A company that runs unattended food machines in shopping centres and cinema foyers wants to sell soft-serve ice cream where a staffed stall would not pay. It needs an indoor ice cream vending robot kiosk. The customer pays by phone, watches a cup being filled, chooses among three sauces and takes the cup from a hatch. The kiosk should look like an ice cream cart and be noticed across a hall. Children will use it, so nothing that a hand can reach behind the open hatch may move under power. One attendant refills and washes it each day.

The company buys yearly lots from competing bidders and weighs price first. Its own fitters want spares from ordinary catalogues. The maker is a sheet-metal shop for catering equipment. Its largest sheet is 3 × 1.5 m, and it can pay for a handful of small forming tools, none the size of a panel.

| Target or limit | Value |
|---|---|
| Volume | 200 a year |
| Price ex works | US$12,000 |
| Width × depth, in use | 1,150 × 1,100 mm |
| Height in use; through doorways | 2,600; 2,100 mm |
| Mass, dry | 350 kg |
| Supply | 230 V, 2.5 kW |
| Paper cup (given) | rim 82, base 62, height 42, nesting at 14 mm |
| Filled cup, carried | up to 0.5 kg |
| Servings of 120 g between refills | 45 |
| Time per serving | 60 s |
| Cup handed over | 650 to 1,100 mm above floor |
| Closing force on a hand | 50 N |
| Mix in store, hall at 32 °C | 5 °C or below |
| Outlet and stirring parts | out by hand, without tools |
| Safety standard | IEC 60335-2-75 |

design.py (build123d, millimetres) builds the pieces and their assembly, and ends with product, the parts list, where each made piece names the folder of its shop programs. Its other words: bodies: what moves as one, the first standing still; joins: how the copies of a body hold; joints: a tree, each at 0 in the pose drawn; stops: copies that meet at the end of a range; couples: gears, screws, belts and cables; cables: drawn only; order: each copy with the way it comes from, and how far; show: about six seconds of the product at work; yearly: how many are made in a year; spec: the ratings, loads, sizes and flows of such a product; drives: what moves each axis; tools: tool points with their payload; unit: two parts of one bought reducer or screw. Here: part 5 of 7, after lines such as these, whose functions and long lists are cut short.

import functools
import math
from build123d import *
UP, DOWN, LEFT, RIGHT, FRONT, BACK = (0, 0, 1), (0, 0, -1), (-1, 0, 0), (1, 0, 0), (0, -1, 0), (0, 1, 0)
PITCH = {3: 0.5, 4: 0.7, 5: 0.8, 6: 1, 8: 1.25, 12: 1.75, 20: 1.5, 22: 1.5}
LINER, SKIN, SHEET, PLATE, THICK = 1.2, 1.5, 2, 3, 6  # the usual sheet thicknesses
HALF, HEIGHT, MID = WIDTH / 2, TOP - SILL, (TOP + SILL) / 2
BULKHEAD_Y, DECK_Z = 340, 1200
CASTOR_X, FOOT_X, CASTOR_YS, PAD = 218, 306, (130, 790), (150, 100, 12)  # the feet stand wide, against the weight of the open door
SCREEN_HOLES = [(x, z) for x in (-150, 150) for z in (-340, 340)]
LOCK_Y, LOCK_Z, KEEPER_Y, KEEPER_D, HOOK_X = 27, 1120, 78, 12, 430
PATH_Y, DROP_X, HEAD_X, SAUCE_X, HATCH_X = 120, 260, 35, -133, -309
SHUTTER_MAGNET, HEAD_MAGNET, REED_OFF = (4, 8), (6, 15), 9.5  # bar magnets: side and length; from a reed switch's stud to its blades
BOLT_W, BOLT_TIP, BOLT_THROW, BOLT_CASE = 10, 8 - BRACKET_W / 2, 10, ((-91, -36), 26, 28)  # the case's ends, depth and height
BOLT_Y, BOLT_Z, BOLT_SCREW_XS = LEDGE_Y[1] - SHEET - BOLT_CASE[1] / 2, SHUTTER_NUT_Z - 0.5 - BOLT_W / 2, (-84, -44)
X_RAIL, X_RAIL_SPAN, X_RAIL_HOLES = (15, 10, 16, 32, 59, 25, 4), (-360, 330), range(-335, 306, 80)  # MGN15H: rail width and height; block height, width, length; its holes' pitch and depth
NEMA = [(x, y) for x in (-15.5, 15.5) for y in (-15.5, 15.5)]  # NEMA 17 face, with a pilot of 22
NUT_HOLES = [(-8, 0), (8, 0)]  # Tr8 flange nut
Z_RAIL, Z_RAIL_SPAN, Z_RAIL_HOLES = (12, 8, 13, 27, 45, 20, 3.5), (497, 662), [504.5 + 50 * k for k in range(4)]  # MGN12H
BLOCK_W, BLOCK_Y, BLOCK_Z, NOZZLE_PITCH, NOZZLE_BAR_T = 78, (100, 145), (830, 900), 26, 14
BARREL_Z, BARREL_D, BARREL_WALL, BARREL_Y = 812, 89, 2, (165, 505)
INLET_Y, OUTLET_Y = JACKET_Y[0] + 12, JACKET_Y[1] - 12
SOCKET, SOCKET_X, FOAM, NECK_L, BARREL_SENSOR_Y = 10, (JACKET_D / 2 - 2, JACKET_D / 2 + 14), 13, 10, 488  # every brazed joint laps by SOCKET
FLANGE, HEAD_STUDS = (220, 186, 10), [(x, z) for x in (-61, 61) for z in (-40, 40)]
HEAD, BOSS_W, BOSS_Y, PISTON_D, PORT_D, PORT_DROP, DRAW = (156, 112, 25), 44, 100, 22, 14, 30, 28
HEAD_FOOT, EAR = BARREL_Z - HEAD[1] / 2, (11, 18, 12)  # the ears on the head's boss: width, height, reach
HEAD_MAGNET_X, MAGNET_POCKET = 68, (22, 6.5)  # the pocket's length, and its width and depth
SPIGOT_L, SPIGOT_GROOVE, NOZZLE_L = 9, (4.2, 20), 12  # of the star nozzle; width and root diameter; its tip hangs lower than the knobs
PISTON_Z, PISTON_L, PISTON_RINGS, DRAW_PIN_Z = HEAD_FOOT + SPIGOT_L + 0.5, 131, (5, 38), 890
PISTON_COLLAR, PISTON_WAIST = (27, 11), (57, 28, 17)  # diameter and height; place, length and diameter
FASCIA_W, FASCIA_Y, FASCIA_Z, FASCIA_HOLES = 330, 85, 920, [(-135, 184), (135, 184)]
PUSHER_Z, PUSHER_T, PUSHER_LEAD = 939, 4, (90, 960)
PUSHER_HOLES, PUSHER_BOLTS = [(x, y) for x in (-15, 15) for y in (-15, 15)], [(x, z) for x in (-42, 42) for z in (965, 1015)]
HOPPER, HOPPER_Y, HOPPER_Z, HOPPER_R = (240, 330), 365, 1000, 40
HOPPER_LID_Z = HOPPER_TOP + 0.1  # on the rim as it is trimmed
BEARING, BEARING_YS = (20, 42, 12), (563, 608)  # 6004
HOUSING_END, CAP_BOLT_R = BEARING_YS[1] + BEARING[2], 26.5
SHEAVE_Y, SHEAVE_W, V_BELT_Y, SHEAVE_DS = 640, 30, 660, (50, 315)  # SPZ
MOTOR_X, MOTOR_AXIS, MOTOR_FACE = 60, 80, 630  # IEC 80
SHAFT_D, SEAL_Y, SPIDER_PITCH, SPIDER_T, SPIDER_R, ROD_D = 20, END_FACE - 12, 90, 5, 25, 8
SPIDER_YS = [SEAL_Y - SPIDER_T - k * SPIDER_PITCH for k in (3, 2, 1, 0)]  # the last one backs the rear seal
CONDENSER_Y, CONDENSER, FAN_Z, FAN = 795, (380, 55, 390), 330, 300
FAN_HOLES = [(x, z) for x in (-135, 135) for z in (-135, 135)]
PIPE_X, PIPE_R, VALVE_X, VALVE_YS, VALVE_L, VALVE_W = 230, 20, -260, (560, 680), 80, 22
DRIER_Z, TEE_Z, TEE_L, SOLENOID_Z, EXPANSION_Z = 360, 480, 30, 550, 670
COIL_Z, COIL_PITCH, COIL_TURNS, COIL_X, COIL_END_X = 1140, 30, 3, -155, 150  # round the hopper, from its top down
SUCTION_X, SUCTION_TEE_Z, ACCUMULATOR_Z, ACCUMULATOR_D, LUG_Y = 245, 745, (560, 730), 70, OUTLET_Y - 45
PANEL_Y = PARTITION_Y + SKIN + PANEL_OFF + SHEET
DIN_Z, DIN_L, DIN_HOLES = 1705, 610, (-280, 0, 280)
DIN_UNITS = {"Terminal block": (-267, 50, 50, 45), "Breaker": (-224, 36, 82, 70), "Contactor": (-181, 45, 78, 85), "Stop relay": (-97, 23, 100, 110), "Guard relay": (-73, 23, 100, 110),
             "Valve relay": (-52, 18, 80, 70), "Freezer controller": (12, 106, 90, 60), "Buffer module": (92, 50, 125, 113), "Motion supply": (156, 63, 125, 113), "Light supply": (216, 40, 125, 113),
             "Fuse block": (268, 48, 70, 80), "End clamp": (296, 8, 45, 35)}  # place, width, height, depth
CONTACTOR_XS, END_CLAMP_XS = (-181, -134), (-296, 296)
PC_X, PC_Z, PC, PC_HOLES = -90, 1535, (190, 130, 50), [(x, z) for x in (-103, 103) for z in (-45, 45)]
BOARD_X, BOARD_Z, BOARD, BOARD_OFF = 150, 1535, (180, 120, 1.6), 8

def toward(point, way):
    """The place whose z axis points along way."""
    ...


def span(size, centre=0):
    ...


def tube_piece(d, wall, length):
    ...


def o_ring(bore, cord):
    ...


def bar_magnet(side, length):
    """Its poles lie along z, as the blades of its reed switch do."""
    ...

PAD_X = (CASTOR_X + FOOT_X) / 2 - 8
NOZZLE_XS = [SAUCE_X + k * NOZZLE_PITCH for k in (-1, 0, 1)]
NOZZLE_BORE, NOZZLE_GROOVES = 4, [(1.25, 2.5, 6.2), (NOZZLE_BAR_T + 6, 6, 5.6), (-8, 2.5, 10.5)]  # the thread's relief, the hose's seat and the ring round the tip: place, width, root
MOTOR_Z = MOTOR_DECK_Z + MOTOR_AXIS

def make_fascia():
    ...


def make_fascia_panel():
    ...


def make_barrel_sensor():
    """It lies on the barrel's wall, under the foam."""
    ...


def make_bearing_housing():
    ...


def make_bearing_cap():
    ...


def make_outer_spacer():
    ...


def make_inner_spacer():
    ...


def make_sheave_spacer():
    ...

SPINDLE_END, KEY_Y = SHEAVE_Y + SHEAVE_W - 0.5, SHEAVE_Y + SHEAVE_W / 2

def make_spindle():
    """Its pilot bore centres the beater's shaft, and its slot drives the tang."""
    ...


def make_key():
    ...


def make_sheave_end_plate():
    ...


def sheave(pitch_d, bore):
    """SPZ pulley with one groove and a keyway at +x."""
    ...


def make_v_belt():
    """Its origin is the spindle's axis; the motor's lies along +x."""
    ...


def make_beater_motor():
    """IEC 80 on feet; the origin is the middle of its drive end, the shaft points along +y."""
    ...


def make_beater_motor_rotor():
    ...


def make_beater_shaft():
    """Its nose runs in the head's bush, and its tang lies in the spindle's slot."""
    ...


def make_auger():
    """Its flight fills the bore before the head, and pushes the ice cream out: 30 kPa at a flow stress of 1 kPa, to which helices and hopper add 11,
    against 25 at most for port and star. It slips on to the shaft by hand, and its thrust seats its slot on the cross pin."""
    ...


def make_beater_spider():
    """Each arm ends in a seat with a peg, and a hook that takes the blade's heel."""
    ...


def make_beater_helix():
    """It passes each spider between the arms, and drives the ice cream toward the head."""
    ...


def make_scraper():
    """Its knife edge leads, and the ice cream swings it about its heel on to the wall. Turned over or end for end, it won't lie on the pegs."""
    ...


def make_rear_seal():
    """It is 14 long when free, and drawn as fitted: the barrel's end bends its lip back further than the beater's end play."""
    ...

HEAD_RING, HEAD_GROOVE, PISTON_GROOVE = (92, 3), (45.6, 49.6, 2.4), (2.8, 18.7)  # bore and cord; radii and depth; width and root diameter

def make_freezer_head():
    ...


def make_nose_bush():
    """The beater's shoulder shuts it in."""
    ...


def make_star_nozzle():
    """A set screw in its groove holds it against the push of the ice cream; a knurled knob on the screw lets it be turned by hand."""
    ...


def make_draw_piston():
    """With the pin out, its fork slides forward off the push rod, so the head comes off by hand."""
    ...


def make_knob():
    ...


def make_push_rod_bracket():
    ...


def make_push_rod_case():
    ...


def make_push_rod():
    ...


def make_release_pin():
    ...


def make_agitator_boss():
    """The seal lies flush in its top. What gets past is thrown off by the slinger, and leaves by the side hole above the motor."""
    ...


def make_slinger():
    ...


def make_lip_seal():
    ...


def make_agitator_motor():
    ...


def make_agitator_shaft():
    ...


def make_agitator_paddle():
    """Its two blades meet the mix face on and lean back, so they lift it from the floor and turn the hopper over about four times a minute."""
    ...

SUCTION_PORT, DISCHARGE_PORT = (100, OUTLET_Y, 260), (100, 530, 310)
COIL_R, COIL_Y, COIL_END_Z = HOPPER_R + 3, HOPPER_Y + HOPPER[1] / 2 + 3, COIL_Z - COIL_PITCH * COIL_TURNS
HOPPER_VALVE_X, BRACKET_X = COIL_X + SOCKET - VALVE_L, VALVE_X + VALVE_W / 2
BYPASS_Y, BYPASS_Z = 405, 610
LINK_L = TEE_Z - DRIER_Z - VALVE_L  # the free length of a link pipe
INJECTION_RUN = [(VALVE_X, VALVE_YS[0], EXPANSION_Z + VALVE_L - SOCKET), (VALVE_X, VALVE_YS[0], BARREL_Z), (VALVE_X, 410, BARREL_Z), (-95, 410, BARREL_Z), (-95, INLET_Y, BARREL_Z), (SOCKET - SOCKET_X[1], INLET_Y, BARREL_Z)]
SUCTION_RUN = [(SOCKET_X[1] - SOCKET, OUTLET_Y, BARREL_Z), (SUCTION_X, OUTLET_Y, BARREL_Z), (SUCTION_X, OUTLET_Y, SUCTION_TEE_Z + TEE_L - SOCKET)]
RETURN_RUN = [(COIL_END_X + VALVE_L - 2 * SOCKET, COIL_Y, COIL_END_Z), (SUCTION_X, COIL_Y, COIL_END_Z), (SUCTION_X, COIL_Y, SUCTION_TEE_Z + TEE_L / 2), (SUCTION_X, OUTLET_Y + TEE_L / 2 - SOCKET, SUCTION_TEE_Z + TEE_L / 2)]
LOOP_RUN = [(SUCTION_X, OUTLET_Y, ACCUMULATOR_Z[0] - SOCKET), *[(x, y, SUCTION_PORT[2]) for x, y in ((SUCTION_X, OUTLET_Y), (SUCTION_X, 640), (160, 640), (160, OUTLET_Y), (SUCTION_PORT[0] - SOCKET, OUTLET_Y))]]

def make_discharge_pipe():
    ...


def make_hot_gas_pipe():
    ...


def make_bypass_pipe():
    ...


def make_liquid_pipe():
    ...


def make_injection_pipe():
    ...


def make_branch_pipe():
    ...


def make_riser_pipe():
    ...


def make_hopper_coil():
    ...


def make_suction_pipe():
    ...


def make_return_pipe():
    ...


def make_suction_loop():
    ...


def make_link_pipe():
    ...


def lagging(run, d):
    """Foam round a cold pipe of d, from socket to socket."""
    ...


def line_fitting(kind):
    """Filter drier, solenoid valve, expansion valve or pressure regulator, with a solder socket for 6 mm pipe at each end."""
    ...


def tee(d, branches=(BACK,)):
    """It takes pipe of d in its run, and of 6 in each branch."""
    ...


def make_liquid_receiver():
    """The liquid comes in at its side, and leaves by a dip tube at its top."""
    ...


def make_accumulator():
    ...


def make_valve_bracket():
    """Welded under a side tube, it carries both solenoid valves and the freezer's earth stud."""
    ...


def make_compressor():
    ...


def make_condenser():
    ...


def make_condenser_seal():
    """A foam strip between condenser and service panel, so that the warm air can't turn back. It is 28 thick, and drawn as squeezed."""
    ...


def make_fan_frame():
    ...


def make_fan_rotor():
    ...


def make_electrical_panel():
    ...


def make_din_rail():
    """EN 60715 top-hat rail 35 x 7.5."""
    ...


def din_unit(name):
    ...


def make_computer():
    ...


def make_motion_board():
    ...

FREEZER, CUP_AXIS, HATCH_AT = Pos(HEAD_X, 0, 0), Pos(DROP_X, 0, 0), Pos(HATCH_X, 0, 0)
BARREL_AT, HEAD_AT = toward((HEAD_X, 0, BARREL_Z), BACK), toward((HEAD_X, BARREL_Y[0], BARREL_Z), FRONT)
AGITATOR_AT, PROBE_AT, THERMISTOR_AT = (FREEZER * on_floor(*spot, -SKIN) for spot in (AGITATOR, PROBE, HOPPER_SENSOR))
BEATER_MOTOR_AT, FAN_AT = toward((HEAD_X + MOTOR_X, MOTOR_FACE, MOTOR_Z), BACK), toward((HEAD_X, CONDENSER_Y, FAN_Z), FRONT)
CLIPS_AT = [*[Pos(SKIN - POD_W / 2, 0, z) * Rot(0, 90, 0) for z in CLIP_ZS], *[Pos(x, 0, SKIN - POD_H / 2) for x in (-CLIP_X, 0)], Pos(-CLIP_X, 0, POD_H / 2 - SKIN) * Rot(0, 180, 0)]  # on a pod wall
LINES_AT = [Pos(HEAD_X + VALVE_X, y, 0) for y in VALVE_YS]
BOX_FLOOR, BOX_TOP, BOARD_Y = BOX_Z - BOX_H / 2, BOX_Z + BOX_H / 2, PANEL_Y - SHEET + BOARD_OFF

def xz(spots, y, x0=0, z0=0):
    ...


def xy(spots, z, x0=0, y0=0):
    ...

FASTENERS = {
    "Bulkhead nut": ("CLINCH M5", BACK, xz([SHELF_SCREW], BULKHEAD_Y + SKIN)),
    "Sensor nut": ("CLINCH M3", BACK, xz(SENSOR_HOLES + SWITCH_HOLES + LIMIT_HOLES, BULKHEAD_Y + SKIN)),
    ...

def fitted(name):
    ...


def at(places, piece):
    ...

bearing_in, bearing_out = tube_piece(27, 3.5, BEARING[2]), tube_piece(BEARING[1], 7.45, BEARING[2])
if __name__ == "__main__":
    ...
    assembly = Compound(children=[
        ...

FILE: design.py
        BARREL_AT * Pos(0, 0, BARREL_SENSOR_Y) * make_barrel_sensor(),  # Barrel sensor-1
        AGITATOR_AT * make_agitator_boss(),  # Agitator boss-1
        AGITATOR_AT * make_lip_seal(),  # Lip seal-1
        AGITATOR_AT * Pos(0, 0, -8) * make_slinger(),  # Slinger-1
        AGITATOR_AT * Pos(0, 0, -15) * make_agitator_motor(),  # Agitator motor-1
        AGITATOR_AT * Pos(0, 0, -15) * make_agitator_shaft(),  # Agitator shaft-1
        AGITATOR_AT * Pos(0, 0, 7) * make_agitator_paddle(),  # Agitator paddle-1
        BARREL_AT * make_bearing_housing(),  # Bearing housing-1
        *at([BARREL_AT * Pos(0, 0, y) for y in BEARING_YS], bearing_out),  # Bearing outer ring
        *at([BARREL_AT * Pos(0, 0, y) for y in BEARING_YS], bearing_in),  # Bearing inner ring
        BARREL_AT * Pos(0, 0, BEARING_YS[0] + BEARING[2]) * make_outer_spacer(),  # Outer spacer-1
        BARREL_AT * Pos(0, 0, BEARING_YS[0] + BEARING[2]) * make_inner_spacer(),  # Inner spacer-1
        BARREL_AT * Pos(0, 0, HOUSING_END) * make_bearing_cap(),  # Bearing cap-1
        BARREL_AT * Pos(0, 0, HOUSING_END) * make_sheave_spacer(),  # Sheave spacer-1
        BARREL_AT * make_spindle(),  # Spindle-1
        BARREL_AT * Pos(BEARING[0] / 2 - 3.5, 0, KEY_Y) * make_key(),  # Key-1
        BARREL_AT * Pos(0, 0, SHEAVE_Y) * sheave(SHEAVE_DS[1], BEARING[0]),  # Beater sheave-1
        BARREL_AT * Pos(0, 0, SHEAVE_Y + SHEAVE_W) * make_sheave_end_plate(),  # Sheave end plate-1
        Pos(HEAD_X + MOTOR_X, MOTOR_FACE, MOTOR_Z) * make_beater_motor(),  # Beater motor-1
        BEATER_MOTOR_AT * make_beater_motor_rotor(),  # Beater motor rotor-1
        BEATER_MOTOR_AT * Pos(0, 0, SHEAVE_Y - MOTOR_FACE) * sheave(SHEAVE_DS[0], 19),  # Motor sheave-1
        BARREL_AT * Pos(0, 0, V_BELT_Y) * Rot(0, 0, math.degrees(math.atan2(BARREL_Z - MOTOR_Z, MOTOR_X))) * make_v_belt(),  # V-belt-1
        BARREL_AT * make_beater_shaft(),  # Beater shaft-1
        BARREL_AT * make_auger(),  # Auger-1
        *at([BARREL_AT * Pos(0, 0, y) for y in SPIDER_YS], make_beater_spider()),  # Beater spider
        *at([BARREL_AT * Pos(0, 0, SPIDER_YS[0] + SPIDER_T / 2) * Rot(0, 0, a) for a in (90, 270)], make_beater_helix()),  # Beater helix
        *at([BARREL_AT * Rot(0, 0, a) for a in (0, 180)], make_scraper()),  # Scraper
        BARREL_AT * Pos(0, 0, SEAL_Y) * make_rear_seal(),  # Rear seal-1
        HEAD_AT * make_freezer_head(),  # Freezer head-1
        Pos(HEAD_X + HEAD_MAGNET_X, BARREL_Y[0] - MAGNET_POCKET[1] + HEAD_MAGNET[0] / 2, BARREL_Z) * bar_magnet(*HEAD_MAGNET),  # Head magnet-1
        HEAD_AT * Pos(0, 0, 0.5) * make_nose_bush(),  # Nose bush-1
        HEAD_AT * Pos(0, 0, 0.9) * o_ring(*HEAD_RING),  # Head O-ring-1
        Pos(HEAD_X, PATH_Y, HEAD_FOOT) * make_star_nozzle(),  # Star nozzle-1
        toward((HEAD_X + BOSS_W / 2 + 0.5, PATH_Y, HEAD_FOOT + SPIGOT_L / 2), RIGHT) * tube_piece(16, 6, 3.5),  # Star nozzle knob-1
        Pos(HEAD_X, PATH_Y, PISTON_Z) * make_draw_piston(),  # Draw piston-1
        *at([Pos(HEAD_X, PATH_Y, PISTON_Z + z) for z in PISTON_RINGS], o_ring(18.5, 2)),  # Piston O-ring
        *at([*[HEAD_AT * Pos(x, y, HEAD[2]) * Rot(0, 0, a) for (x, y), a in zip(HEAD_STUDS, (10, 60, 30, 0))], Pos(HEAD_X, HOPPER_Y, HOPPER_LID_Z + 5)], make_knob()),  # Knob
        FREEZER * make_push_rod_bracket(),  # Push rod bracket-1
        Pos(HEAD_X, PATH_Y, PUSHER_Z) * make_push_rod_case(),  # Push rod case-1
        Pos(HEAD_X, PATH_Y, PUSHER_Z) * make_push_rod(),  # Push rod-1
        toward((HEAD_X + PISTON_COLLAR[0] / 2, PATH_Y, DRAW_PIN_Z), RIGHT) * make_release_pin(),  # Release pin-1
        FREEZER * make_fascia(),  # Fascia-1
        Pos(HEAD_X, FASCIA_Y, (DECK_Z + FASCIA_Z) / 2) * make_fascia_panel(),  # Fascia panel-1
        FREEZER * make_compressor(),  # Compressor-1
        FREEZER * make_condenser(),  # Condenser-1
        FREEZER * make_condenser_seal(),  # Condenser seal-1
        FAN_AT * make_fan_frame(),  # Fan frame-1
        FAN_AT * make_fan_rotor(),  # Fan rotor-1
        FREEZER * make_discharge_pipe(),  # Discharge pipe-1
        FREEZER * toward(DISCHARGE_PORT, RIGHT) * Rot(0, 0, 90) * tee(8),  # Discharge tee-1
        FREEZER * make_hot_gas_pipe(),  # Hot gas pipe-1
        Pos(HEAD_X + SUCTION_X, BYPASS_Y, BYPASS_Z) * line_fitting("regulator"),  # Bypass valve-1
        FREEZER * make_bypass_pipe(),  # Bypass pipe-1
        FREEZER * make_liquid_pipe(),  # Liquid pipe-1
        FREEZER * make_injection_pipe(),  # Injection pipe-1
        FREEZER * make_suction_pipe(),  # Suction pipe-1
        FREEZER * make_branch_pipe(),  # Branch pipe-1
        FREEZER * make_riser_pipe(),  # Riser pipe-1
        FREEZER * make_hopper_coil(),  # Hopper coil-1
        FREEZER * make_return_pipe(),  # Return pipe-1
        FREEZER * make_suction_loop(),  # Suction loop-1
        FREEZER * lagging(INJECTION_RUN, 6),  # Injection lagging-1
        FREEZER * lagging(SUCTION_RUN, 10),  # Suction lagging-1
        FREEZER * lagging(RETURN_RUN, 6),  # Return lagging-1
        FREEZER * lagging(LOOP_RUN, 10),  # Loop lagging-1
        FREEZER * make_liquid_receiver(),  # Liquid receiver-1
        FREEZER * make_accumulator(),  # Accumulator-1
        Pos(HEAD_X + SUCTION_X, OUTLET_Y, SUCTION_TEE_Z) * tee(10, (BACK, FRONT)),  # Suction tee-1
        toward((HEAD_X + COIL_END_X - SOCKET, COIL_Y, COIL_END_Z), RIGHT) * line_fitting("regulator"),  # Pressure regulator-1
        FREEZER * make_valve_bracket(),  # Valve bracket-1
        *at([LINES_AT[0] * Pos(0, 0, z - SOCKET) for z in (DRIER_Z + VALVE_L, TEE_Z + TEE_L, SOLENOID_Z + VALVE_L, DRIER_Z - LINK_L)], make_link_pipe()),  # Link pipe
        LINES_AT[0] * Pos(0, 0, DRIER_Z) * line_fitting("drier"),  # Filter drier-1
        LINES_AT[0] * Pos(0, 0, TEE_Z) * tee(6),  # Tee-1
        *at([line * Pos(0, 0, SOLENOID_Z) for line in LINES_AT], line_fitting("solenoid")),  # Solenoid valve
        *at([LINES_AT[0] * Pos(0, 0, EXPANSION_Z), toward((HEAD_X + HOPPER_VALVE_X, COIL_Y, COIL_Z), RIGHT)], line_fitting("expansion")),  # Expansion valve

        make_electrical_panel(),  # Electrical panel-1
        toward((0, PANEL_Y, DIN_Z), BACK) * make_din_rail(),  # DIN rail-1
        *at([toward((x, PANEL_Y, DIN_Z), BACK) for x in CONTACTOR_XS], din_unit("Contactor")),  # Contactor
        toward((DIN_UNITS["Terminal block"][0], PANEL_Y, DIN_Z), BACK) * din_unit("Terminal block"),  # Terminal block-1
        toward((DIN_UNITS["Breaker"][0], PANEL_Y, DIN_Z), BACK) * din_unit("Breaker"),  # Breaker-1
        toward((DIN_UNITS["Stop relay"][0], PANEL_Y, DIN_Z), BACK) * din_unit("Stop relay"),  # Stop relay-1
        toward((DIN_UNITS["Guard relay"][0], PANEL_Y, DIN_Z), BACK) * din_unit("Guard relay"),  # Guard relay-1
        toward((DIN_UNITS["Valve relay"][0], PANEL_Y, DIN_Z), BACK) * din_unit("Valve relay"),  # Valve relay-1
        toward((DIN_UNITS["Freezer controller"][0], PANEL_Y, DIN_Z), BACK) * din_unit("Freezer controller"),  # Freezer controller-1
        toward((DIN_UNITS["Buffer module"][0], PANEL_Y, DIN_Z), BACK) * din_unit("Buffer module"),  # Buffer module-1
        toward((DIN_UNITS["Motion supply"][0], PANEL_Y, DIN_Z), BACK) * din_unit("Motion supply"),  # Motion supply-1
        toward((DIN_UNITS["Light supply"][0], PANEL_Y, DIN_Z), BACK) * din_unit("Light supply"),  # Light supply-1
        toward((DIN_UNITS["Fuse block"][0], PANEL_Y, DIN_Z), BACK) * din_unit("Fuse block"),  # Fuse block-1
        *at([toward((x, PANEL_Y, DIN_Z), BACK) for x in END_CLAMP_XS], din_unit("End clamp")),  # End clamp
        toward((PC_X, PANEL_Y, PC_Z), BACK) * make_computer(),  # Computer-1
        Location(Plane((BOARD_X, BOARD_Y, BOARD_Z), x_dir=LEFT, z_dir=BACK)) * make_motion_board(),  # Motion board-1

        *fitted("Bulkhead nut"),  # Bulkhead nut
        *fitted("Sensor nut"),  # Sensor nut
        *fitted("Jamb nut"),  # Jamb nut
        *fitted("Chamber floor nut"),  # Chamber floor nut
        *fitted("Base rail nut"),  # Base rail nut
        *fitted("Right rib nut"),  # Right rib nut
        *fitted("Left rib nut"),  # Left rib nut
        *fitted("Rear wall nut"),  # Rear wall nut
        *fitted("Floor bracket nut"),  # Floor bracket nut
        *fitted("Service panel screw"),  # Service panel screw
        *fitted("Floor bracket screw"),  # Floor bracket screw
        *fitted("Castor bolt"),  # Castor bolt
        *fitted("Foot lock nut"),  # Foot lock nut
        *fitted("Panel stud"),  # Panel stud
        *fitted("Panel nut"),  # Panel nut
        *fitted("Earth stud"),  # Earth stud
        *fitted("Earth nut"),  # Earth nut
        *fitted("Freezer earth stud"),  # Freezer earth stud
        *fitted("Freezer earth nut"),  # Freezer earth nut
        *fitted("Cabinet hinge screw"),  # Cabinet hinge screw
        *fitted("Door hinge screw"),  # Door hinge screw
        *fitted("Hook screw, thread lock"),  # Hook screw, thread lock
        *fitted("Door switch screw"),  # Door switch screw
        *fitted("Pod stud"),  # Pod stud
        *fitted("Pod nut"),  # Pod nut
        *fitted("Screen bar nut"),  # Screen bar nut
        *fitted("Screen bar screw, thread lock"),  # Screen bar screw, thread lock
        *fitted("Screen screw, thread lock"),  # Screen screw, thread lock
        *fitted("Wheel screw"),  # Wheel screw
        *fitted("Door stud"),  # Door stud
        *fitted("Short door stud"),  # Short door stud
        *fitted("Shutter bracket nut"),  # Shutter bracket nut
        *fitted("Door stud nut"),  # Door stud nut
        *fitted("Shutter screw, nylon patch"),  # Shutter screw, nylon patch
        *fitted("Shutter nut screw, thread lock"),  # Shutter nut screw, thread lock
        *fitted("Shutter motor screw, thread lock"),  # Shutter motor screw, thread lock
        *fitted("Sill nut"),  # Sill nut
        *fitted("Shutter lock screw, thread lock"),  # Shutter lock screw, thread lock
        *fitted("Roof stud"),  # Roof stud
        *fitted("Box foot washer"),  # Box foot washer
        *fitted("Box foot nut"),  # Box foot nut
        *fitted("Box lid nut"),  # Box lid nut
        *fitted("Box lid screw"),  # Box lid screw

        *fitted("Cloud stud"),  # Cloud stud
        *fitted("Cloud nut"),  # Cloud nut
        *fitted("End block washer"),  # End block washer
        *fitted("End block bolt"),  # End block bolt
        *fitted("Plug screw"),  # Plug screw
        *fitted("Carriage rail screw"),  # Carriage rail screw
        *fitted("Carriage motor screw"),  # Carriage motor screw
        *fitted("Pulley set screw, thread lock"),  # Pulley set screw, thread lock
        *fitted("Idler pin"),  # Idler pin
        *fitted("Sensor screw"),  # Sensor screw
        *fitted("Carriage switch screw"),  # Carriage switch screw
        *fitted("Overtravel sensor screw"),  # Overtravel sensor screw
        *fitted("Upright screw, thread lock"),  # Upright screw, thread lock
        *fitted("Jaw screw"),  # Jaw screw
        *fitted("Belt clamp screw, thread lock"),  # Belt clamp screw, thread lock
        *fitted("Lift rail screw"),  # Lift rail screw
        *fitted("Lift switch screw"),  # Lift switch screw
        *fitted("Fixed chain screw"),  # Fixed chain screw
        *fitted("Moving chain screw, thread lock"),  # Moving chain screw, thread lock
        *fitted("Mount screw"),  # Mount screw
        *fitted("Lift motor screw"),  # Lift motor screw
        *fitted("Arm washer"),  # Arm washer
        *fitted("Arm screw, thread lock"),  # Arm screw, thread lock
        *fitted("Lift nut screw, thread lock"),  # Lift nut screw, thread lock
        *fitted("Post screw"),  # Post screw
        *fitted("Seat screw"),  # Seat screw
        *fitted("Dropper motor screw"),  # Dropper motor screw
        *fitted("Dropper screw"),  # Dropper screw
        *fitted("Dropper nut"),  # Dropper nut
        *fitted("Dropper bracket screw"),  # Dropper bracket screw
        *fitted("Steady screw"),  # Steady screw
        *fitted("Sauce bracket screw"),  # Sauce bracket screw
        *fitted("Sauce cover screw"),  # Sauce cover screw
        *fitted("Sauce cover nut"),  # Sauce cover nut
        *fitted("Nozzle bar screw"),  # Nozzle bar screw
        *fitted("Shelf side screw"),  # Shelf side screw
        *fitted("Shelf back screw"),  # Shelf back screw
        *fitted("Pump screw"),  # Pump screw
        *fitted("Pump nut"),  # Pump nut
        *fitted("Skid washer"),  # Skid washer
        *fitted("Skid bolt, thread lock"),  # Skid bolt, thread lock
        *fitted("Compressor bolt"),  # Compressor bolt
        *fitted("Condenser bolt"),  # Condenser bolt
        *fitted("Skid nut"),  # Skid nut
        *fitted("Receiver bolt"),  # Receiver bolt
        *fitted("Receiver nut"),  # Receiver nut
        *fitted("Accumulator stud"),  # Accumulator stud
        *fitted("Accumulator nut"),  # Accumulator nut
        *fitted("Jack stud"),  # Jack stud
        *fitted("Jack nut"),  # Jack nut
        *fitted("Jack lock nut"),  # Jack lock nut
        *fitted("Fan screw, thread lock"),  # Fan screw, thread lock
        *fitted("Valve screw, thread lock"),  # Valve screw, thread lock
        *fitted("Beater motor washer"),  # Beater motor washer
        *fitted("Beater motor bolt"),  # Beater motor bolt
        *fitted("Beater motor nut"),  # Beater motor nut
        *fitted("Housing bolt"),  # Housing bolt
        *fitted("Bearing cap screw"),  # Bearing cap screw
        *fitted("Spindle screw, thread lock"),  # Spindle screw, thread lock
        *fitted("Sheave set screw, thread lock"),  # Sheave set screw, thread lock
        *fitted("Head stud, thread lock"),  # Head stud, thread lock
        *fitted("Head switch stud"),  # Head switch stud
        *fitted("Head switch nut"),  # Head switch nut
        *fitted("Auger pin"),  # Auger pin
        *fitted("Star nozzle screw"),  # Star nozzle screw
        *fitted("Push rod screw"),  # Push rod screw
        *fitted("Casing nut"),  # Casing nut
        *fitted("Pusher bracket screw"),  # Pusher bracket screw
        *fitted("Deck nut"),  # Deck nut
        *fitted("Fascia screw"),  # Fascia screw
        *fitted("Agitator motor screw, thread lock"),  # Agitator motor screw, thread lock
        *fitted("Paddle screw, nylon patch"),  # Paddle screw, nylon patch
        *fitted("Probe nut"),  # Probe nut
        *fitted("Lid screw"),  # Lid screw
        *fitted("Panel clinch nut"),  # Panel clinch nut
        *fitted("DIN rail screw"),  # DIN rail screw
        *fitted("Computer screw"),  # Computer screw
        *fitted("Board standoff"),  # Board standoff
        *fitted("Board screw"),  # Board screw
    ])


# ---------------------------------------------------------------- product

COUNTS = {name: len(seats) for name, (_, _, seats) in FASTENERS.items()} | {
    "Wall rib": 4, "Base rail": 3, "Castor pad": 4, "Castor fork": 4, "Castor wheel": 4, "Levelling foot": 4, "Floor bracket": 2, "Cabinet hinge leaf": 4, "Door hinge leaf": 4,
    "Screen bar": 2, "Pod spacer": 10, "Pod wall": 2, "Long clamp strip": 2, "Short clamp strip": 2, "Cart ornament": 2, "Shutter guide": 2, "Shutter stop": 2, "Shutter home switch": 2,
    "Drip tray end": 2, "Rear pan end": 2, "Antenna": 2, "Light sensor": 3, "Pedestal post": 2, "Cup cam": 6, "Sauce nozzle": 3, "Sauce pump": 3, "Sauce bottle": 3,
    "Chassis post": 4, "Jacket ring": 2, "Evaporator jacket": 2, "Bearing inner ring": 2, "Beater spider": 4, "Beater helix": 2, "Scraper": 2, "Piston O-ring": 2, "Contactor": 2,
    "Rail pad": 2, "Cable gland": 2, "Gland nut": 2, "End clamp": 2, "Switch block": 2, "Strip clip": 2 * len(CLIPS_AT)}


def copies(names):
    """All copies of the pieces named, parted by semicolons; a name with a number is that copy alone."""
    return [c for n in names.split("; ") for c in ([n] if n.rpartition("-")[2].isdigit() else [f"{n}-{k + 1}" for k in range(COUNTS.get(n, 1))])]


def some(name, *numbers):
    return "; ".join(f"{name}-{k}" for k in numbers)


def joined(how, names, to):
    """Each copy named to each of the others."""
    return [[a, b, how] for a in copies(names) for b in copies(to)]


def paired(how, names, to):
    return [[a, b, how] for a, b in zip(copies(names), copies(to), strict=True)]


def put(names, way=None, travel=60, **more):
    return {"put": [names] if names[0] == "@" else copies(names)} | ({"from": way, "travel": travel} if way else {}) | more


def each(names, way, travel=60):
    return [put(c, way, travel) for c in copies(names)]


def fix(name, *then, **more):
    """A set of fasteners goes in along its axes; then: the moves that lead on out of the cabinet."""
    catalogue, way, _ = FASTENERS[name]
    travel = float(catalogue.rpartition("x")[2]) + 4 if "x" in catalogue else 20
    return put(name, path=[[travel * v for v in way], *then], **more) if then else put(name, way, travel, **more)


def group(name, *steps):
    return {"group": name, "steps": list(steps)}


def made(names, material, finish):
    return {n: {"folder": n.lower().replace(" ", "_"), "material": material, "finish": finish} for n in names.split("; ")}


def bought(what, finish, material, grams, threads=(), **more):
    return {"bought": what, "finish": finish, "material": material, "grams": grams} | ({"threads": threads} if threads else {}) | more


def thread(d, spots, way, length, male=False):
    return [{"male": male, "d": d, "pitch": PITCH[d], "from": p, "to": tuple(Vector(p) + Vector(way) * length)} for p in spots]


WHITE, PINK, BLACK, STAINLESS, ALU = "#f4eff2 paint", "#ee86c4 plastic", "black plastic", "stainless steel", "aluminium"
OPAL, ORIGIN = "white plastic", [(0, 0, 0)]
X_MOTOR = "NEMA 17 stepper motor 42x48, 0.55 N m, 1.5 A, 24 V"
Z_MOTOR = "NEMA 17 stepper motor 42x34, 0.28 N m, 1 A, 24 V, with Tr8x2 lead screw and nut"
SHUTTER_MOTOR = "NEMA 17 stepper motor 42x40, 0.4 N m at 1.7 A, 24 V, with Tr8x8 lead screw and nut"  # its driver is set to 0.27 A: the shutter stalls at 29 N on a hand
DROP_MOTOR = "DC gear motor 25 mm, 24 V 6 W, 45 rpm, 0.6 N m, with Hall encoder and suppression"
PUSHER = "linear actuator 24 V 20 W, 400 N, stroke 28, self-locking, with end switches, potentiometer and a signal contact that closes when it is fully out"
BEATER_MOTOR = "induction motor IEC 80, 230 V 750 W, 1400 rpm, 5.1 N m, with thermal cut-out"
BOLT = "solenoid bolt 24 V 8 W, stroke 10, locked by its spring without power, holds 1500 N, with monitoring contact"
REED = "two-pole reed switch with fixing lug, makes at 4 mT and breaks at 3 mT"
STIRRER = "DC gear motor 37 mm, 24 V 8 W, 30 rpm, 1 N m, with suppression"
FAN_UNIT = "fan motor with 250 mm axial impeller and guard, 230 V 50 W, 1300 rpm"
HINGE, LOCK, CASTOR = "surface hinge 60 x 66, zinc alloy", "quarter-turn T-handle key lock with detent, 22 x 20 mm", "swivel castor 66 mm with brake, 120 kg"
NEMA_THREADS = thread(3, xy(NEMA, 0), DOWN, 6)
NUT_THREADS = thread(3, xy(NUT_HOLES, 0), DOWN, 3.5)

PIECES = {
    **made("Left wall; Right wall; Roof; Floor; Rear wall; Jamb; Bulkhead; Chamber floor; Partition; Service panel; Electrics cover; Wall rib; Base rail; Door skin; Left door rim; Right door rim; Door flange; Screen bar; Switch target; Pod wall; Pod rim; "
           "Long clamp strip; Short clamp strip; Dropper bracket; Dropper gusset; Tube steady; Keeper plate", "steel DC01", WHITE),
    **made("Hinge strip; Rail pad; Castor pad; Keeper; Floor bracket", "mild steel S235", WHITE),
    **made("Shutter bracket; Shutter motor mount; Belt clamp; Electrical panel; Cloud plate", "galvanised steel DX51D", "zinc steel"),
    **made("Lock hook; Valve bracket; Cup seat; Drip tray; Sauce bracket; Sauce cover; Hose guard; Sauce nozzle; Sauce shelf; Skid; Chassis post; Chassis side tube; Chassis cross tube; Motor deck; Top deck; "
           "Nose casing; Bearing web; Barrel; Evaporator jacket; Jacket ring; Head flange; Barrel end; Feed tube; Nose floor; Hopper; Air tube; Agitator boss; Agitator paddle; Bearing cap; Spindle; "
           "Sheave end plate; Beater shaft; Beater spider; Beater helix; Push rod bracket; Fascia; Outer spacer; Inner spacer; Sheave spacer; Drip tray end; Hatch sill; Rear pan; Rear pan end; "
           "Pan outlet; Evaporator spiral; Inlet socket; Outlet socket", "stainless steel 304", STAINLESS),
    **made("Left box wall; Right box wall; Box back; Front box face; Lamp carrier; Box plinth; Box lid", "aluminium 5052-H32", WHITE),
    **made("Lift arm", "aluminium 5052-H32", ALU),
    **made("Beam; Pod spacer", "aluminium 6063-T6", ALU),
    **made("Upright; Belt jaw; Lift motor mount; Pedestal post; Bearing housing; Sign spacer", "aluminium 6061-T6", ALU),
    **made("Discharge pipe; Liquid pipe; Injection pipe; Branch pipe; Riser pipe; Hopper coil; Suction pipe; Return pipe; Suction loop; Link pipe; Hot gas pipe; Bypass pipe", "copper", "copper"),
    **made("Screen bezel; Hatch bezel; Shutter lip; Cloud back; Cloud wall; Cloud face; Pedestal cover; Pedestal top", "acrylic", "opal white plastic"),
    **made("Instruction panel; Front box window; Cloud relief; Long ribbon; Short ribbon", "acrylic", PINK),
    **made("Cart ornament; Shutter", "acrylic", "#f3c9e6 plastic"),
    **made("Window pane", "acrylic", "clear #1440ff"),
    **made("Cup tube", "acrylic", "clear"),
    **made("Fascia panel", "acrylic", BLACK),
    **made("Freezer head", "copolyester", "clear"),
    **made("Shutter guide; Ring gear; Nozzle bar; Scraper; Nose bush; Star nozzle; Draw piston; Auger; Switch block", "acetal (POM)", OPAL),
    **made("Hopper lid", "HDPE", OPAL),
    **made("Motor end block; Idler end block", "aluminium 6061-T6", "black aluminium"),
    **made("Dropper housing; Dropper lid", "ABS", BLACK),
    **made("Cup cam", "PA6", BLACK),
    **made("Motion board", "FR4", "green"),
    **{name: {"bought": catalogue} for name, (catalogue, _, _) in FASTENERS.items() if "weld" not in catalogue},
    **{name: {"bought": FASTENERS[name][0], "finish": WHITE} for name in ("Door stud", "Short door stud")},  # their flush heads are coated with the door
    **{name: {"bought": FASTENERS[name][0], "finish": STAINLESS, "material": "stainless steel 304"}  # these get wet
       for name in ("Lid screw", "Seat screw", "Nozzle bar screw", "Sauce cover screw", "Sauce cover nut", "Fixed chain screw", "Star nozzle screw", "Head stud, thread lock", "Auger pin")},
    "Pod stud": bought(FASTENERS["Pod stud"][0], "steel", "cold-heading steel C10C", 10, thread(5, [(0, 0, 1)], UP, 59, True)),
    "Jack stud": bought(FASTENERS["Jack stud"][0], STAINLESS, "stainless steel 304", 28, thread(8, [(0, 0, 1)], UP, 79, True)),
    "Accumulator stud": bought(FASTENERS["Accumulator stud"][0], STAINLESS, "stainless steel 304", 3, thread(6, [(0, 0, 1)], UP, 11, True)),
    "Arm washer": bought("thick washer DIN 7349, 3.2 x 9 x 1", "zinc steel", "steel", 0.4),
    "Paddle screw, nylon patch": bought("knurled thumb screw DIN 653 M4 x 8", STAINLESS, "stainless steel 304", 6, thread(4, ORIGIN, DOWN, 8, True)),
    "Star nozzle knob": bought("low knurled nut M4, 16 x 3.5", STAINLESS, "stainless steel 304", 5, thread(4, ORIGIN, UP, 3.5)),
    "Castor fork": bought(CASTOR, "zinc steel", "steel", 480),
    "Castor wheel": bought(CASTOR, BLACK, "PA6", 120),
    "Levelling foot": bought("levelling foot 50, M12 x 100", "zinc steel", "steel", 190, thread(12, [(0, 0, 20)], UP, 100, True)),
    "Door gasket": bought("self-adhesive hollow D-seal of EPDM foam, 9 x 7.5", "grey rubber", "foam", 90),
    "Deck seal": bought("self-adhesive closed-cell EPDM foam strip 25 x 35", "grey rubber", "foam", 35),
    "Freezer sealant": bought("food-grade silicone sealant, laid as a bead", "grey rubber", "silicone", 60),
    "Antenna": bought("whip antenna for 4G and Wi-Fi, on a magnet base, with lead", BLACK, "steel", 45),
    "Chain end": bought("end bracket of an energy chain 15 x 10, bend radius 38, with strain relief", BLACK, "PA6-GF30", 4),
    "Condenser seal": bought("self-adhesive EPDM foam strip 15 x 28", "grey rubber", "foam", 40),
    "Cable gland": bought("cable gland M20 with cord grip", BLACK, "PA6", 12, thread(20, ORIGIN, DOWN, 9, True)),
    "Gland nut": bought("gland nut M20 x 1.5", BLACK, "PA6", 2, thread(20, ORIGIN, UP, 4)),
    "Ring nut": bought("panel nut M22 x 1.5", "zinc steel", "steel", 8, thread(22, ORIGIN, UP, 4)),
    "Cable duct": bought("self-adhesive cable duct 40 x 40", "grey plastic", "PVC", 320),
    "Grommet": bought("open grommet 24 / 20", "black rubber", "rubber", 2),
    "Small grommet": bought("open grommet 12 / 8", "black rubber", "rubber", 1),
    "Cabinet hinge leaf": bought(HINGE, "black paint", "zinc", 75),
    "Door hinge leaf": bought(HINGE, "black paint", "zinc", 65),
    "Lock body": bought(LOCK, "chrome", "zinc", 55, thread(22, ORIGIN, DOWN, 16, True)),
    "Lock barrel": bought(LOCK, "chrome", "zinc", 40, thread(6, [(0, 0, HOOK_X - HALF + 0.2)], UP, 11.8)),
    "Light strip": bought("self-adhesive blue LED strip in silicone, 12 V 30 W", "#28c8ff plastic", "silicone", 450),
    "Strip clip": bought("self-adhesive clip for an LED strip 20 x 6", OPAL, "PC", 0.5),
    "Sign light": bought("self-adhesive LED panel 360 x 100, 12 V 10 W", OPAL, "PC", 140),
    "Pedestal light": bought("self-adhesive LED panel 70 x 50, 12 V 2 W", OPAL, "PC", 15),
    "Touchscreen": bought("32 inch open-frame touch monitor, 12 V 45 W, HDMI and USB", "#15181c plastic", "steel", 9500, thread(6, xz(SCREEN_HOLES, SKIN), FRONT, 12)),
    "Shutter stop": bought("self-adhesive rubber bumper strip 120 x 8 x 6", "black rubber", "rubber", 7),
    "Shutter home switch": bought(REED, BLACK, "ABS", 5),
    "Head switch": bought(REED, BLACK, "ABS", 5),
    "Shutter lock": bought(BOLT, "zinc steel", "steel", 170, thread(4, [(x, BOLT_Y + BOLT_CASE[1] / 2, BOLT_Z) for x in BOLT_SCREW_XS], FRONT, 5.5)),
    "Shutter bolt": bought(BOLT, STAINLESS, "stainless steel 420", 35),
    "Shutter magnet": bought("neodymium bar magnet N35, 4 x 4 x 8, magnetised along its length", "chrome", "steel", 1),
    "Head magnet": bought("neodymium bar magnet N35, 6 x 6 x 15, magnetised along its length", "chrome", "steel", 4),
    "Shutter motor": bought(SHUTTER_MOTOR, "black paint", "steel", 240, NEMA_THREADS),
    "Shutter lead screw": bought(SHUTTER_MOTOR, STAINLESS, "stainless steel 304", 140),
    "Shutter lead nut": bought(SHUTTER_MOTOR, "brass", "brass", 12, NUT_THREADS),
    "Lift motor": bought(Z_MOTOR, "black paint", "steel", 190, NEMA_THREADS),
    "Lift lead screw": bought(Z_MOTOR, STAINLESS, "stainless steel 304", 105),
    "Lift lead nut": bought(Z_MOTOR, "brass", "brass", 12, NUT_THREADS),
    "Carriage motor": bought(X_MOTOR, "black paint", "steel", 340, NEMA_THREADS),
    "Carriage rotor": bought(X_MOTOR, "steel", "steel", 21),
    "Carriage rail": bought("profile rail guide MGN15H, 690 long", STAINLESS, "stainless steel 420", 730),
    "Carriage block": bought("profile rail guide MGN15H, 690 long", STAINLESS, "stainless steel 420", 92, thread(3, [(x, y, X_RAIL[2]) for x in span(X_RAIL[5]) for y in span(X_RAIL[5])], DOWN, X_RAIL[6])),
    "Lift rail": bought("profile rail guide MGN12H, 165 long", STAINLESS, "stainless steel 420", 107),
    "Lift block": bought("profile rail guide MGN12H, 165 long", STAINLESS, "stainless steel 420", 54, thread(3, [(x, y, Z_RAIL[2]) for x in span(Z_RAIL[5]) for y in span(Z_RAIL[5])], DOWN, Z_RAIL[6])),
    "Buffer": bought("rubber buffer 8 x 12 with M3 stud", "black rubber", "rubber", 1.5, thread(3, ORIGIN, DOWN, 3, True)),
    "Drive pulley": bought("GT2 pulley, 20 teeth, bore 5", ALU, "aluminium", 7, thread(3, [(2.5, 0, 7)], RIGHT, 5.5)),
    "Idler pulley": bought("GT2 idler, 20 teeth, on two sealed ball bearings, bore 5", ALU, "aluminium", 7),
    "Toothed belt": bought("toothed belt GT2 x 10, steel cord, 1666 long", "black rubber", "rubber", 30),
    "Home switch": bought("inductive proximity switch 24 V, NPN, IP67, 5 mm range on all metals", BLACK, "PBT-GF30", 15),
    "Door switch": bought("inductive safety door switch 24 V", BLACK, "PBT-GF30", 15),
    "Overtravel sensor": bought("shielded inductive proximity sensor 24 V, IP67, side-sensing, normally closed, 4 mm range", "grey plastic", "PBT-GF30", 40),
    "Light sensor": bought("diffuse photoelectric sensor 24 V, NPN, 300 mm", BLACK, "PBT-GF30", 18),
    "Cup": bought("paper ice cream cup 82 x 42 with spoon", "#f7dcec plastic", "card", 6, prop=True),
    "Cup stack": bought("stack of 50 paper cups", "#f7dcec plastic", "card", 300, prop=True),
    "Dropper motor": bought(DROP_MOTOR, "zinc steel", "steel", 85, thread(3, [(0, y, 0) for y in span(17)], DOWN, 6)),
    "Dropper shaft": bought(DROP_MOTOR, "steel", "steel", 2),
    "Sauce pump": bought("peristaltic pump 24 V 5 W, 100 ml/min", "#3060c0 plastic", "PC", 110),
    "Sauce bottle": bought("sauce bottle 1.2 l with dip tube", OPAL, "PP", 80),
    "Emergency stop button": bought("emergency stop button 22 mm, 2 NC", "#c0281e plastic", "PA6", 55, thread(22, ORIGIN, DOWN, 16, True)),
    "Wash switch": bought("key switch 22 mm with spring return, 2 NO", BLACK, "PA6", 60, thread(22, ORIGIN, DOWN, 16, True)),
    "Barrel insulation": bought("self-adhesive foam band 340 x 13", "black rubber", "foam", 150),
    "Hopper insulation": bought("two-part closed-cell polyurethane foam, 40 kg/m3", "#e6d9a8 plastic", "foam", 310),
    **{f"{name} lagging": bought("self-adhesive foam tape, wound 9 thick", "black rubber", "foam", grams) for name, grams in (("Injection", 15), ("Suction", 8), ("Return", 9), ("Loop", 28))},
    "Level probe": bought("conductive level probe M8, with seal", STAINLESS, "stainless steel 304", 35, thread(8, ORIGIN, DOWN, 16, True)),
    "Thermistor": bought("self-adhesive NTC surface sensor 10 k", BLACK, "PBT-GF30", 4),
    "Barrel sensor": bought("self-adhesive NTC pipe sensor 10 k", BLACK, "PBT-GF30", 4),
    "Slinger": bought("slinger ring 8 x 13 x 4, NBR", "black rubber", "rubber NBR", 0.3),
    "Lip seal": bought("lip seal 8 x 16 x 5, FKM", "black rubber", "rubber FKM", 1),
    "Agitator motor": bought(STIRRER, "zinc steel", "steel", 200),
    "Agitator shaft": bought(STIRRER, STAINLESS, "stainless steel 304", 15, thread(4, [(0, 0, 23.8)], DOWN, 10)),
    "Bearing outer ring": {"bought": "BEARING 6004"},
    "Bearing inner ring": {"bought": "BEARING 6004"},
    "Key": bought("parallel key DIN 6885 A 6 x 6 x 22", "steel", "steel C45", 6),
    "Beater sheave": bought("V-belt pulley SPZ 315, bore 20", "black paint", "cast iron", 3600),
    "Motor sheave": bought("V-belt pulley SPZ 50, bore 19", "black paint", "cast iron", 280, thread(6, [(12.3, 0, 6)], RIGHT, 9.7)),
    "V-belt": bought("V-belt XPZ 1250", "black rubber", "rubber", 90),
    "Beater motor": bought(BEATER_MOTOR, "#34608c paint", "aluminium", 8500),
    "Beater motor rotor": bought(BEATER_MOTOR, "steel", "steel", 2800),
    "Rear seal": bought("soft-serve drive shaft boot seal 40 x 14, for a shaft of 20", "black rubber", "silicone", 6),
    "Head O-ring": {"bought": "ORING 92x3", "material": "silicone"},
    "Piston O-ring": {"bought": "ORING 18.5x2", "material": "silicone"},
    "Knob": bought("three-lobed knob 50 with M8 insert", BLACK, "PA6", 28, thread(8, ORIGIN, UP, 24)),
    "Push rod case": bought(PUSHER, "dark grey paint", "aluminium", 780, thread(4, xy(PUSHER_HOLES, 0), UP, 10)),
    "Push rod": bought(PUSHER, STAINLESS, "stainless steel 304", 120),
    "Release pin": bought("clevis pin 4 x 32 with spring clip", STAINLESS, "stainless steel 304", 6),
    "Compressor": bought("hermetic compressor R404A, 230 V 1100 W, on rubber mounts, with overload and pressure cut-outs", "black paint", "steel", 22000),
    "Condenser": bought("air-cooled condenser 380 x 390, 2.5 kW", ALU, "copper", 6500, thread(5, xz(FAN_HOLES, CONDENSER_Y, 0, FAN_Z), BACK, 12)),
    "Fan frame": bought(FAN_UNIT, "black paint", "steel", 1700),
    "Fan rotor": bought(FAN_UNIT, "black paint", "steel", 800),
    "Filter drier": bought("filter drier, 6 mm solder ends", "black paint", "copper", 160),
    "Solenoid valve": bought("refrigerant solenoid valve 230 V 8 W, 6 mm solder ends", "brass", "brass", 350, thread(4, [(VALVE_W / 2, 0, z) for z in span(20, VALVE_L / 2)], LEFT, 7.5)),
    "Tee": bought("copper tee, 6 mm solder ends", "copper", "copper", 8),
    "Suction tee": bought("copper double tee, 10 x 6 x 10 x 6 mm solder ends", "copper", "copper", 16),
    "Discharge tee": bought("copper tee, 8 x 6 x 8 mm solder ends", "copper", "copper", 11),
    "Bypass valve": bought("hot gas bypass regulator 1.5 kW, 0.2 to 6 bar, 6 mm solder ends", "brass", "brass", 350),
    "Pressure regulator": bought("evaporator pressure regulator, 0 to 5.5 bar, 6 mm solder ends", "brass", "brass", 350),
    "Liquid receiver": bought("liquid receiver 0.9 l, 32 bar, with service valve, 6 mm solder ends", "black paint", "steel", 1100),
    "Accumulator": bought("suction accumulator 0.4 l in a foam jacket, with oil return and service valve, 10 mm solder ends", "black rubber", "steel", 700),
    "Expansion valve": bought("thermostatic expansion valve with bulb, 6 mm solder ends", "brass", "brass", 300),
    "DIN rail": bought("DIN rail 35 x 7.5, 610 long", "zinc steel", "steel", 205),
    "Terminal block": bought("clip-on terminal blocks L, N, PE, 4 mm2", "grey plastic", "PA6 V0", 90),
    "Breaker": bought("clip-on residual-current breaker with fuse action, 230 V 16 A, 30 mA", OPAL, "PA6 V0", 220),
    "Contactor": bought("clip-on contactor 230 V 12 A, coil 24 V with diode", "grey plastic", "PA6 V0", 350),
    "Stop relay": bought("clip-on safety relay 24 V, contacts 8 A", "#e0c020 plastic", "PA6 V0", 200),
    "Guard relay": bought("clip-on safety relay 24 V, contacts 8 A", "#e0c020 plastic", "PA6 V0", 200),
    "Valve relay": bought("clip-on relay, coil 24 V with diode, two changeover contacts 8 A", "grey plastic", "PA6 V0", 70),
    "Buffer module": bought("clip-on capacitor buffer 24 V, 2 A for 4 s, with fuse", ALU, "aluminium", 550),
    "Freezer controller": bought("clip-on soft-serve freezer controller 230 V, with current sensing and RS-485", "grey plastic", "PC V0", 380),
    "Motion supply": bought("clip-on power supply 230 V to 24 V 10 A", ALU, "aluminium", 1000),
    "Light supply": bought("clip-on power supply 230 V to 12 V 15 A", ALU, "aluminium", 750),
    "Fuse block": bought("clip-on fuse terminals, six ways of 5 A and two of 2 A", "grey plastic", "PA6 V0", 140),
    "End clamp": bought("screw-on end clamp for DIN rail", "grey plastic", "PA6 V0", 15),
    "Computer": bought("fanless industrial computer 12 V 20 W, HDMI, USB, RS-485, Ethernet, 4G and Wi-Fi", "dark grey paint", "aluminium", 1200),
}
PIECES["Head flange"]["threads"] = thread(8, xz(HEAD_STUDS, 0), BACK, FLANGE[2])
PIECES["Castor pad"]["threads"] = thread(12, [(FOOT_X - PAD_X, 0, 0)], UP, PAD[2])
PIECES["Nozzle bar"]["threads"] = thread(8, [(x - SAUCE_X, 0, 0) for x in NOZZLE_XS], UP, NOZZLE_BAR_T)
PIECES["Sauce nozzle"]["threads"] = thread(8, [(0, 0, NOZZLE_GROOVES[0][1])], UP, NOZZLE_BAR_T - NOZZLE_GROOVES[0][1], True)

BODIES = {
    "cabinet": copies("Floor"),  # the castors' wheels and swivels stand with it, braked
    "door": copies("Door skin; Left door rim; Right door rim; Door flange; Hinge strip-2; Screen bar; Screen bar nut; Screen bar screw, thread lock; Switch target; Door hinge leaf; Door hinge screw; Lock body; Ring nut-1; Pod wall; Pod rim; Pod stud; Window pane; Long clamp strip; "
                   "Short clamp strip; Pod spacer; Pod nut; Light strip; Strip clip; Touchscreen; Screen screw, thread lock; Screen bezel; Hatch bezel; Instruction panel; Cart ornament; Wheel screw; Door stud; Short door stud; Door stud nut; Shutter guide; "
                   "Shutter stop; Shutter home switch; Shutter motor mount; Shutter motor; Shutter motor screw, thread lock; Hatch sill; Sill nut; Shutter lock; Shutter lock screw, thread lock"),
    "bolt": copies("Shutter bolt"),
    "lock": copies("Lock barrel; Lock hook; Hook screw, thread lock"),
    "shutter": copies("Shutter; Shutter lip; Shutter bracket; Shutter bracket nut; Shutter screw, nylon patch; Shutter lead nut; Shutter nut screw, thread lock; Shutter magnet"),
    "shutter screw": copies("Shutter lead screw"),
    "carriage": copies("Carriage block; Upright; Upright screw, thread lock; Belt jaw; Jaw screw; Belt clamp; Belt clamp screw, thread lock; Lift rail; Lift rail screw; Buffer-3; Buffer-4; Home switch-3; Home switch-4; Lift switch screw; Lift motor mount; "
                       "Mount screw; Lift motor; Lift motor screw; Chain end-2; Moving chain screw, thread lock"),
    "drive pulley": copies("Carriage rotor; Drive pulley; Pulley set screw, thread lock"),
    "idler": copies("Idler pulley"),
    "pedestal": copies("Lift block; Lift arm; Arm washer; Arm screw, thread lock; Lift lead nut; Lift nut screw, thread lock; Pedestal post; Post screw; Pedestal light; Pedestal cover; Pedestal top; Cup seat; Seat screw; Cup"),
    "lift screw": copies("Lift lead screw"),
    "cam 1": copies("Cup cam-1; Dropper shaft"),
    **{f"cam {k}": [f"Cup cam-{k}"] for k in range(2, 7)},
    "ring gear": copies("Ring gear"),
    "piston": copies("Draw piston; Piston O-ring; Push rod; Release pin"),
    "beater": copies("Spindle; Bearing inner ring; Inner spacer; Sheave spacer; Key; Beater sheave; Sheave end plate; Spindle screw, thread lock; Beater shaft; Beater spider; Beater helix; Scraper; Rear seal; Auger; Auger pin"),
    "beater rotor": copies("Beater motor rotor; Motor sheave; Sheave set screw, thread lock"),
    "agitator": copies("Agitator shaft; Slinger; Agitator paddle; Paddle screw, nylon patch"),
    "fan": copies("Fan rotor"),
}

FRONT_RIB_NUTS, REAR_RIB_NUTS = some("Left rib nut", 1, 2, 3, 4), some("Left rib nut", 5, 6)
BULKHEAD_GROMMETS, PARTITION_GROMMETS = some("Grommet", 1, 2, 3, 4, 5), some("Grommet", 6, 7, 8)
BOX_NUTS, LAGGINGS = {"Left box wall": (1, 2, 3), "Right box wall": (4, 5, 6)}, "Injection lagging; Suction lagging; Return lagging; Loop lagging"
CLIPPED_ON = "Terminal block; Breaker; Contactor; Stop relay; Guard relay; Valve relay; Freezer controller; Buffer module; Motion supply; Light supply; Fuse block; End clamp"
JOINS = [
    # Cabinet, door and light box: MIG stitch welds, ground flush outside, and tight round the chamber's floor; studs are welded by discharge.
    *joined("weld", "Left wall; Right wall", "Floor; Roof; Rear wall; Jamb; Bulkhead; Chamber floor; Partition"), *joined("weld", "Rear wall; Jamb", "Floor; Roof"), *joined("weld", "Partition", "Roof; Bulkhead"),
    *joined("weld", "Castor pad; Base rail", "Floor"), *joined("weld", "Rail pad", "Bulkhead"), *paired("weld", "Rail pad", "Left wall; Right wall"), *joined("weld", "Chamber floor", "Bulkhead; Jamb"),
    *joined("weld", some("Wall rib", 1, 2) + "; Hinge strip-1", "Left wall"), *joined("weld", "Right wall", some("Wall rib", 3, 4) + "; Keeper plate"), *joined("weld", "Keeper", "Keeper plate"),
    *joined("weld", "Door skin; Door flange", "Left door rim; Right door rim"), *paired("weld", "Left door rim; Hinge strip-2; Switch target", "Right door rim; Left door rim; Right door rim"),
    *joined("weld", "Pod rim", "Pod wall; Pod stud"), *joined("weld", "Left box wall; Right box wall", "Front box face; Box back; Box plinth"), *joined("weld", "Left box wall; Lamp carrier", "Right box wall"),
    *paired("weld", "Pod wall-1; Dropper gusset", "Pod wall-2; Dropper bracket"), *paired("press", "Screen bar nut", some("Screen bar", 1, 1, 2, 2)),
    *joined("press", "Bulkhead nut; Sensor nut", "Bulkhead"), *joined("press", "Rear wall nut; Floor bracket nut; Earth stud", "Rear wall"), *joined("press", "Panel stud", "Partition"), *joined("press", "Door stud; Short door stud", "Door skin"),
    *joined("press", "Board standoff; Panel clinch nut", "Electrical panel"), *joined("press", "Jamb nut", "Jamb"), *joined("press", "Shutter bracket nut", "Shutter bracket"), *joined("press", "Pump nut", "Sauce shelf"),
    *joined("press", "Deck nut", "Top deck"), *joined("press", "Freezer earth stud", "Valve bracket"), *paired("press", "Base rail nut", some("Base rail", 2, 3, 2, 3)), *joined("press", "Chamber floor nut", "Chamber floor"),
    *joined("press", "Casing nut; Head switch stud", "Nose casing"), *joined("press", "Right rib nut", "Wall rib-3"), *joined("press", FRONT_RIB_NUTS, "Wall rib-1"), *joined("press", REAR_RIB_NUTS, "Wall rib-2"),
    *[j for wall, numbers in BOX_NUTS.items() for j in joined("press", some("Box lid nut", *numbers), wall)], *joined("press", "Cloud stud", "Cloud plate"), *joined("press", "Roof stud", "Roof"),
    *joined("snap", BULKHEAD_GROMMETS, "Bulkhead"), *joined("snap", PARTITION_GROMMETS, "Partition"), *paired("snap", "Grommet-9; Grommet-10; Small grommet-1; Small grommet-2", "Roof; Left box wall; Nose casing; Front box face"),
    *joined("magnet", "Antenna", "Left wall"),
    # Acrylic on acrylic: solvent cement. Plastics on metal: elastic foam tape or silicone, whose thickness is not drawn
    *joined("glue", "Door skin", "Hatch bezel; Instruction panel; Shutter stop"), *joined("glue", "Light strip", "Pod wall"),
    *paired("glue", "Strip clip", some("Pod wall", *sorted((1, 2) * len(CLIPS_AT)))), *paired("glue", "Shutter lip; Head magnet; Star nozzle knob", "Shutter; Freezer head; Star nozzle screw"),
    *joined("glue", "Freezer sealant", "Bulkhead; Partition; Top deck; Nose casing; Nose floor"),
    *joined("glue", "Front box face", "Front box window"), *joined("glue", "Cloud relief; Long ribbon; Short ribbon; Cloud wall", "Cloud face"), *joined("glue", "Cloud wall; Cloud plate; Sign light-2", "Cloud back"),
    *paired("glue", "Door gasket; Cable duct; Screen bezel; Shutter magnet; Sign light-1; Fascia panel; Pedestal light; Pedestal cover; Deck seal", "Jamb; Rear wall; Window pane; Shutter; Lamp carrier; Fascia; Lift arm; Pedestal top; Top deck"),
    # Freezer, sauce block and trays: TIG welds.
    *joined("weld", "Chassis post", "Skid; Top deck"),
    *[j for k in range(6) for j in joined("weld", f"Chassis side tube-{k + 1}", some("Chassis post", 1 + 2 * (k % 2), 2 + 2 * (k % 2)))],
    *joined("weld", some("Chassis cross tube", 1, 2), some("Chassis post", 1, 3)), *joined("weld", some("Chassis cross tube", 3, 4), some("Chassis post", 2, 4)),
    *paired("weld", "Jack stud; Accumulator stud", some("Chassis side tube", 1, 1, 2, 2, 4)), *joined("weld", "Bearing web; Rear pan", some("Chassis side tube", 3, 4)),
    *joined("weld", "Nose casing", "Nose floor; Top deck; Head flange"), *joined("weld", "Nose floor", "Chassis cross tube-2; Head flange"), *joined("weld", "Rear pan end; Pan outlet", "Rear pan"), *joined("weld", "Drip tray end", "Drip tray"),
    *joined("weld", "Jacket ring; Head flange; Barrel end; Feed tube; Evaporator spiral", "Barrel"), *joined("weld", "Jacket ring", "Evaporator jacket"),
    *paired("weld", "Evaporator jacket-2; Outlet socket; Inlet socket", some("Evaporator jacket", 1, 1, 2)), *joined("weld", "Feed tube; Agitator boss; Top deck", "Hopper"), *joined("weld", "Hose guard", "Sauce bracket"),
    *joined("weld", "Beater spider", "Beater shaft"), *joined("weld", "Beater helix", "Beater spider"), *joined("weld", "Valve bracket", "Chassis side tube-3"),
    *joined("solder", "Discharge tee", "Compressor; Discharge pipe; Hot gas pipe"), *joined("solder", "Bypass valve", "Hot gas pipe; Bypass pipe"), *joined("solder", "Bypass pipe", "Suction tee"),
    *joined("solder", "Discharge pipe", "Condenser"), *joined("solder", "Liquid pipe", "Condenser; Liquid receiver"), *joined("solder", "Link pipe-4", "Liquid receiver; Filter drier"), *joined("solder", "Link pipe-1", "Filter drier; Tee"),
    *joined("solder", "Link pipe-2", "Tee; Solenoid valve-1"), *joined("solder", "Link pipe-3", "Solenoid valve-1; Expansion valve-1"), *joined("solder", "Injection pipe", "Expansion valve-1; Inlet socket"),
    *joined("solder", "Branch pipe", "Tee; Solenoid valve-2"), *joined("solder", "Riser pipe", "Solenoid valve-2; Expansion valve-2"), *joined("solder", "Hopper coil", "Expansion valve-2; Hopper; Pressure regulator"),
    *joined("solder", "Return pipe", "Pressure regulator; Suction tee"), *joined("solder", "Suction pipe", "Outlet socket; Suction tee"), *joined("solder", "Accumulator", "Suction tee; Suction loop"), *joined("solder", "Suction loop", "Compressor"),
    *paired("glue", "Barrel insulation; Hopper insulation; Thermistor; Barrel sensor; Condenser seal", "Evaporator jacket-1; Hopper; Hopper; Barrel; Condenser"),
    *paired("glue", LAGGINGS, "Injection pipe; Suction pipe; Return pipe; Suction loop"),
    *paired("press", "Lip seal; Slinger; Rear seal; Auger pin; Nose bush", "Agitator boss; Agitator shaft; Beater shaft; Beater shaft; Freezer head"),
    *joined("clamp", "Release pin", "Draw piston"),  # its spring clip, which is not drawn, keeps it in
    *joined("clamp", CLIPPED_ON, "DIN rail"),
    *paired("rests", "Drip tray; Cup; Cup tube; Hopper lid; Air tube", "Chamber floor; Cup seat; Dropper lid; Hopper; Feed tube"), *joined("rests", "Sauce bottle", "Sauce shelf"),
]


def joint(name, kind, on, moves, place, axis, ends=None, **more):
    return {"name": name, "type": kind, "on": on, "moves": moves, "at": tuple(place.position), "axis": axis} | ({"range": ends} if ends else {}) | more
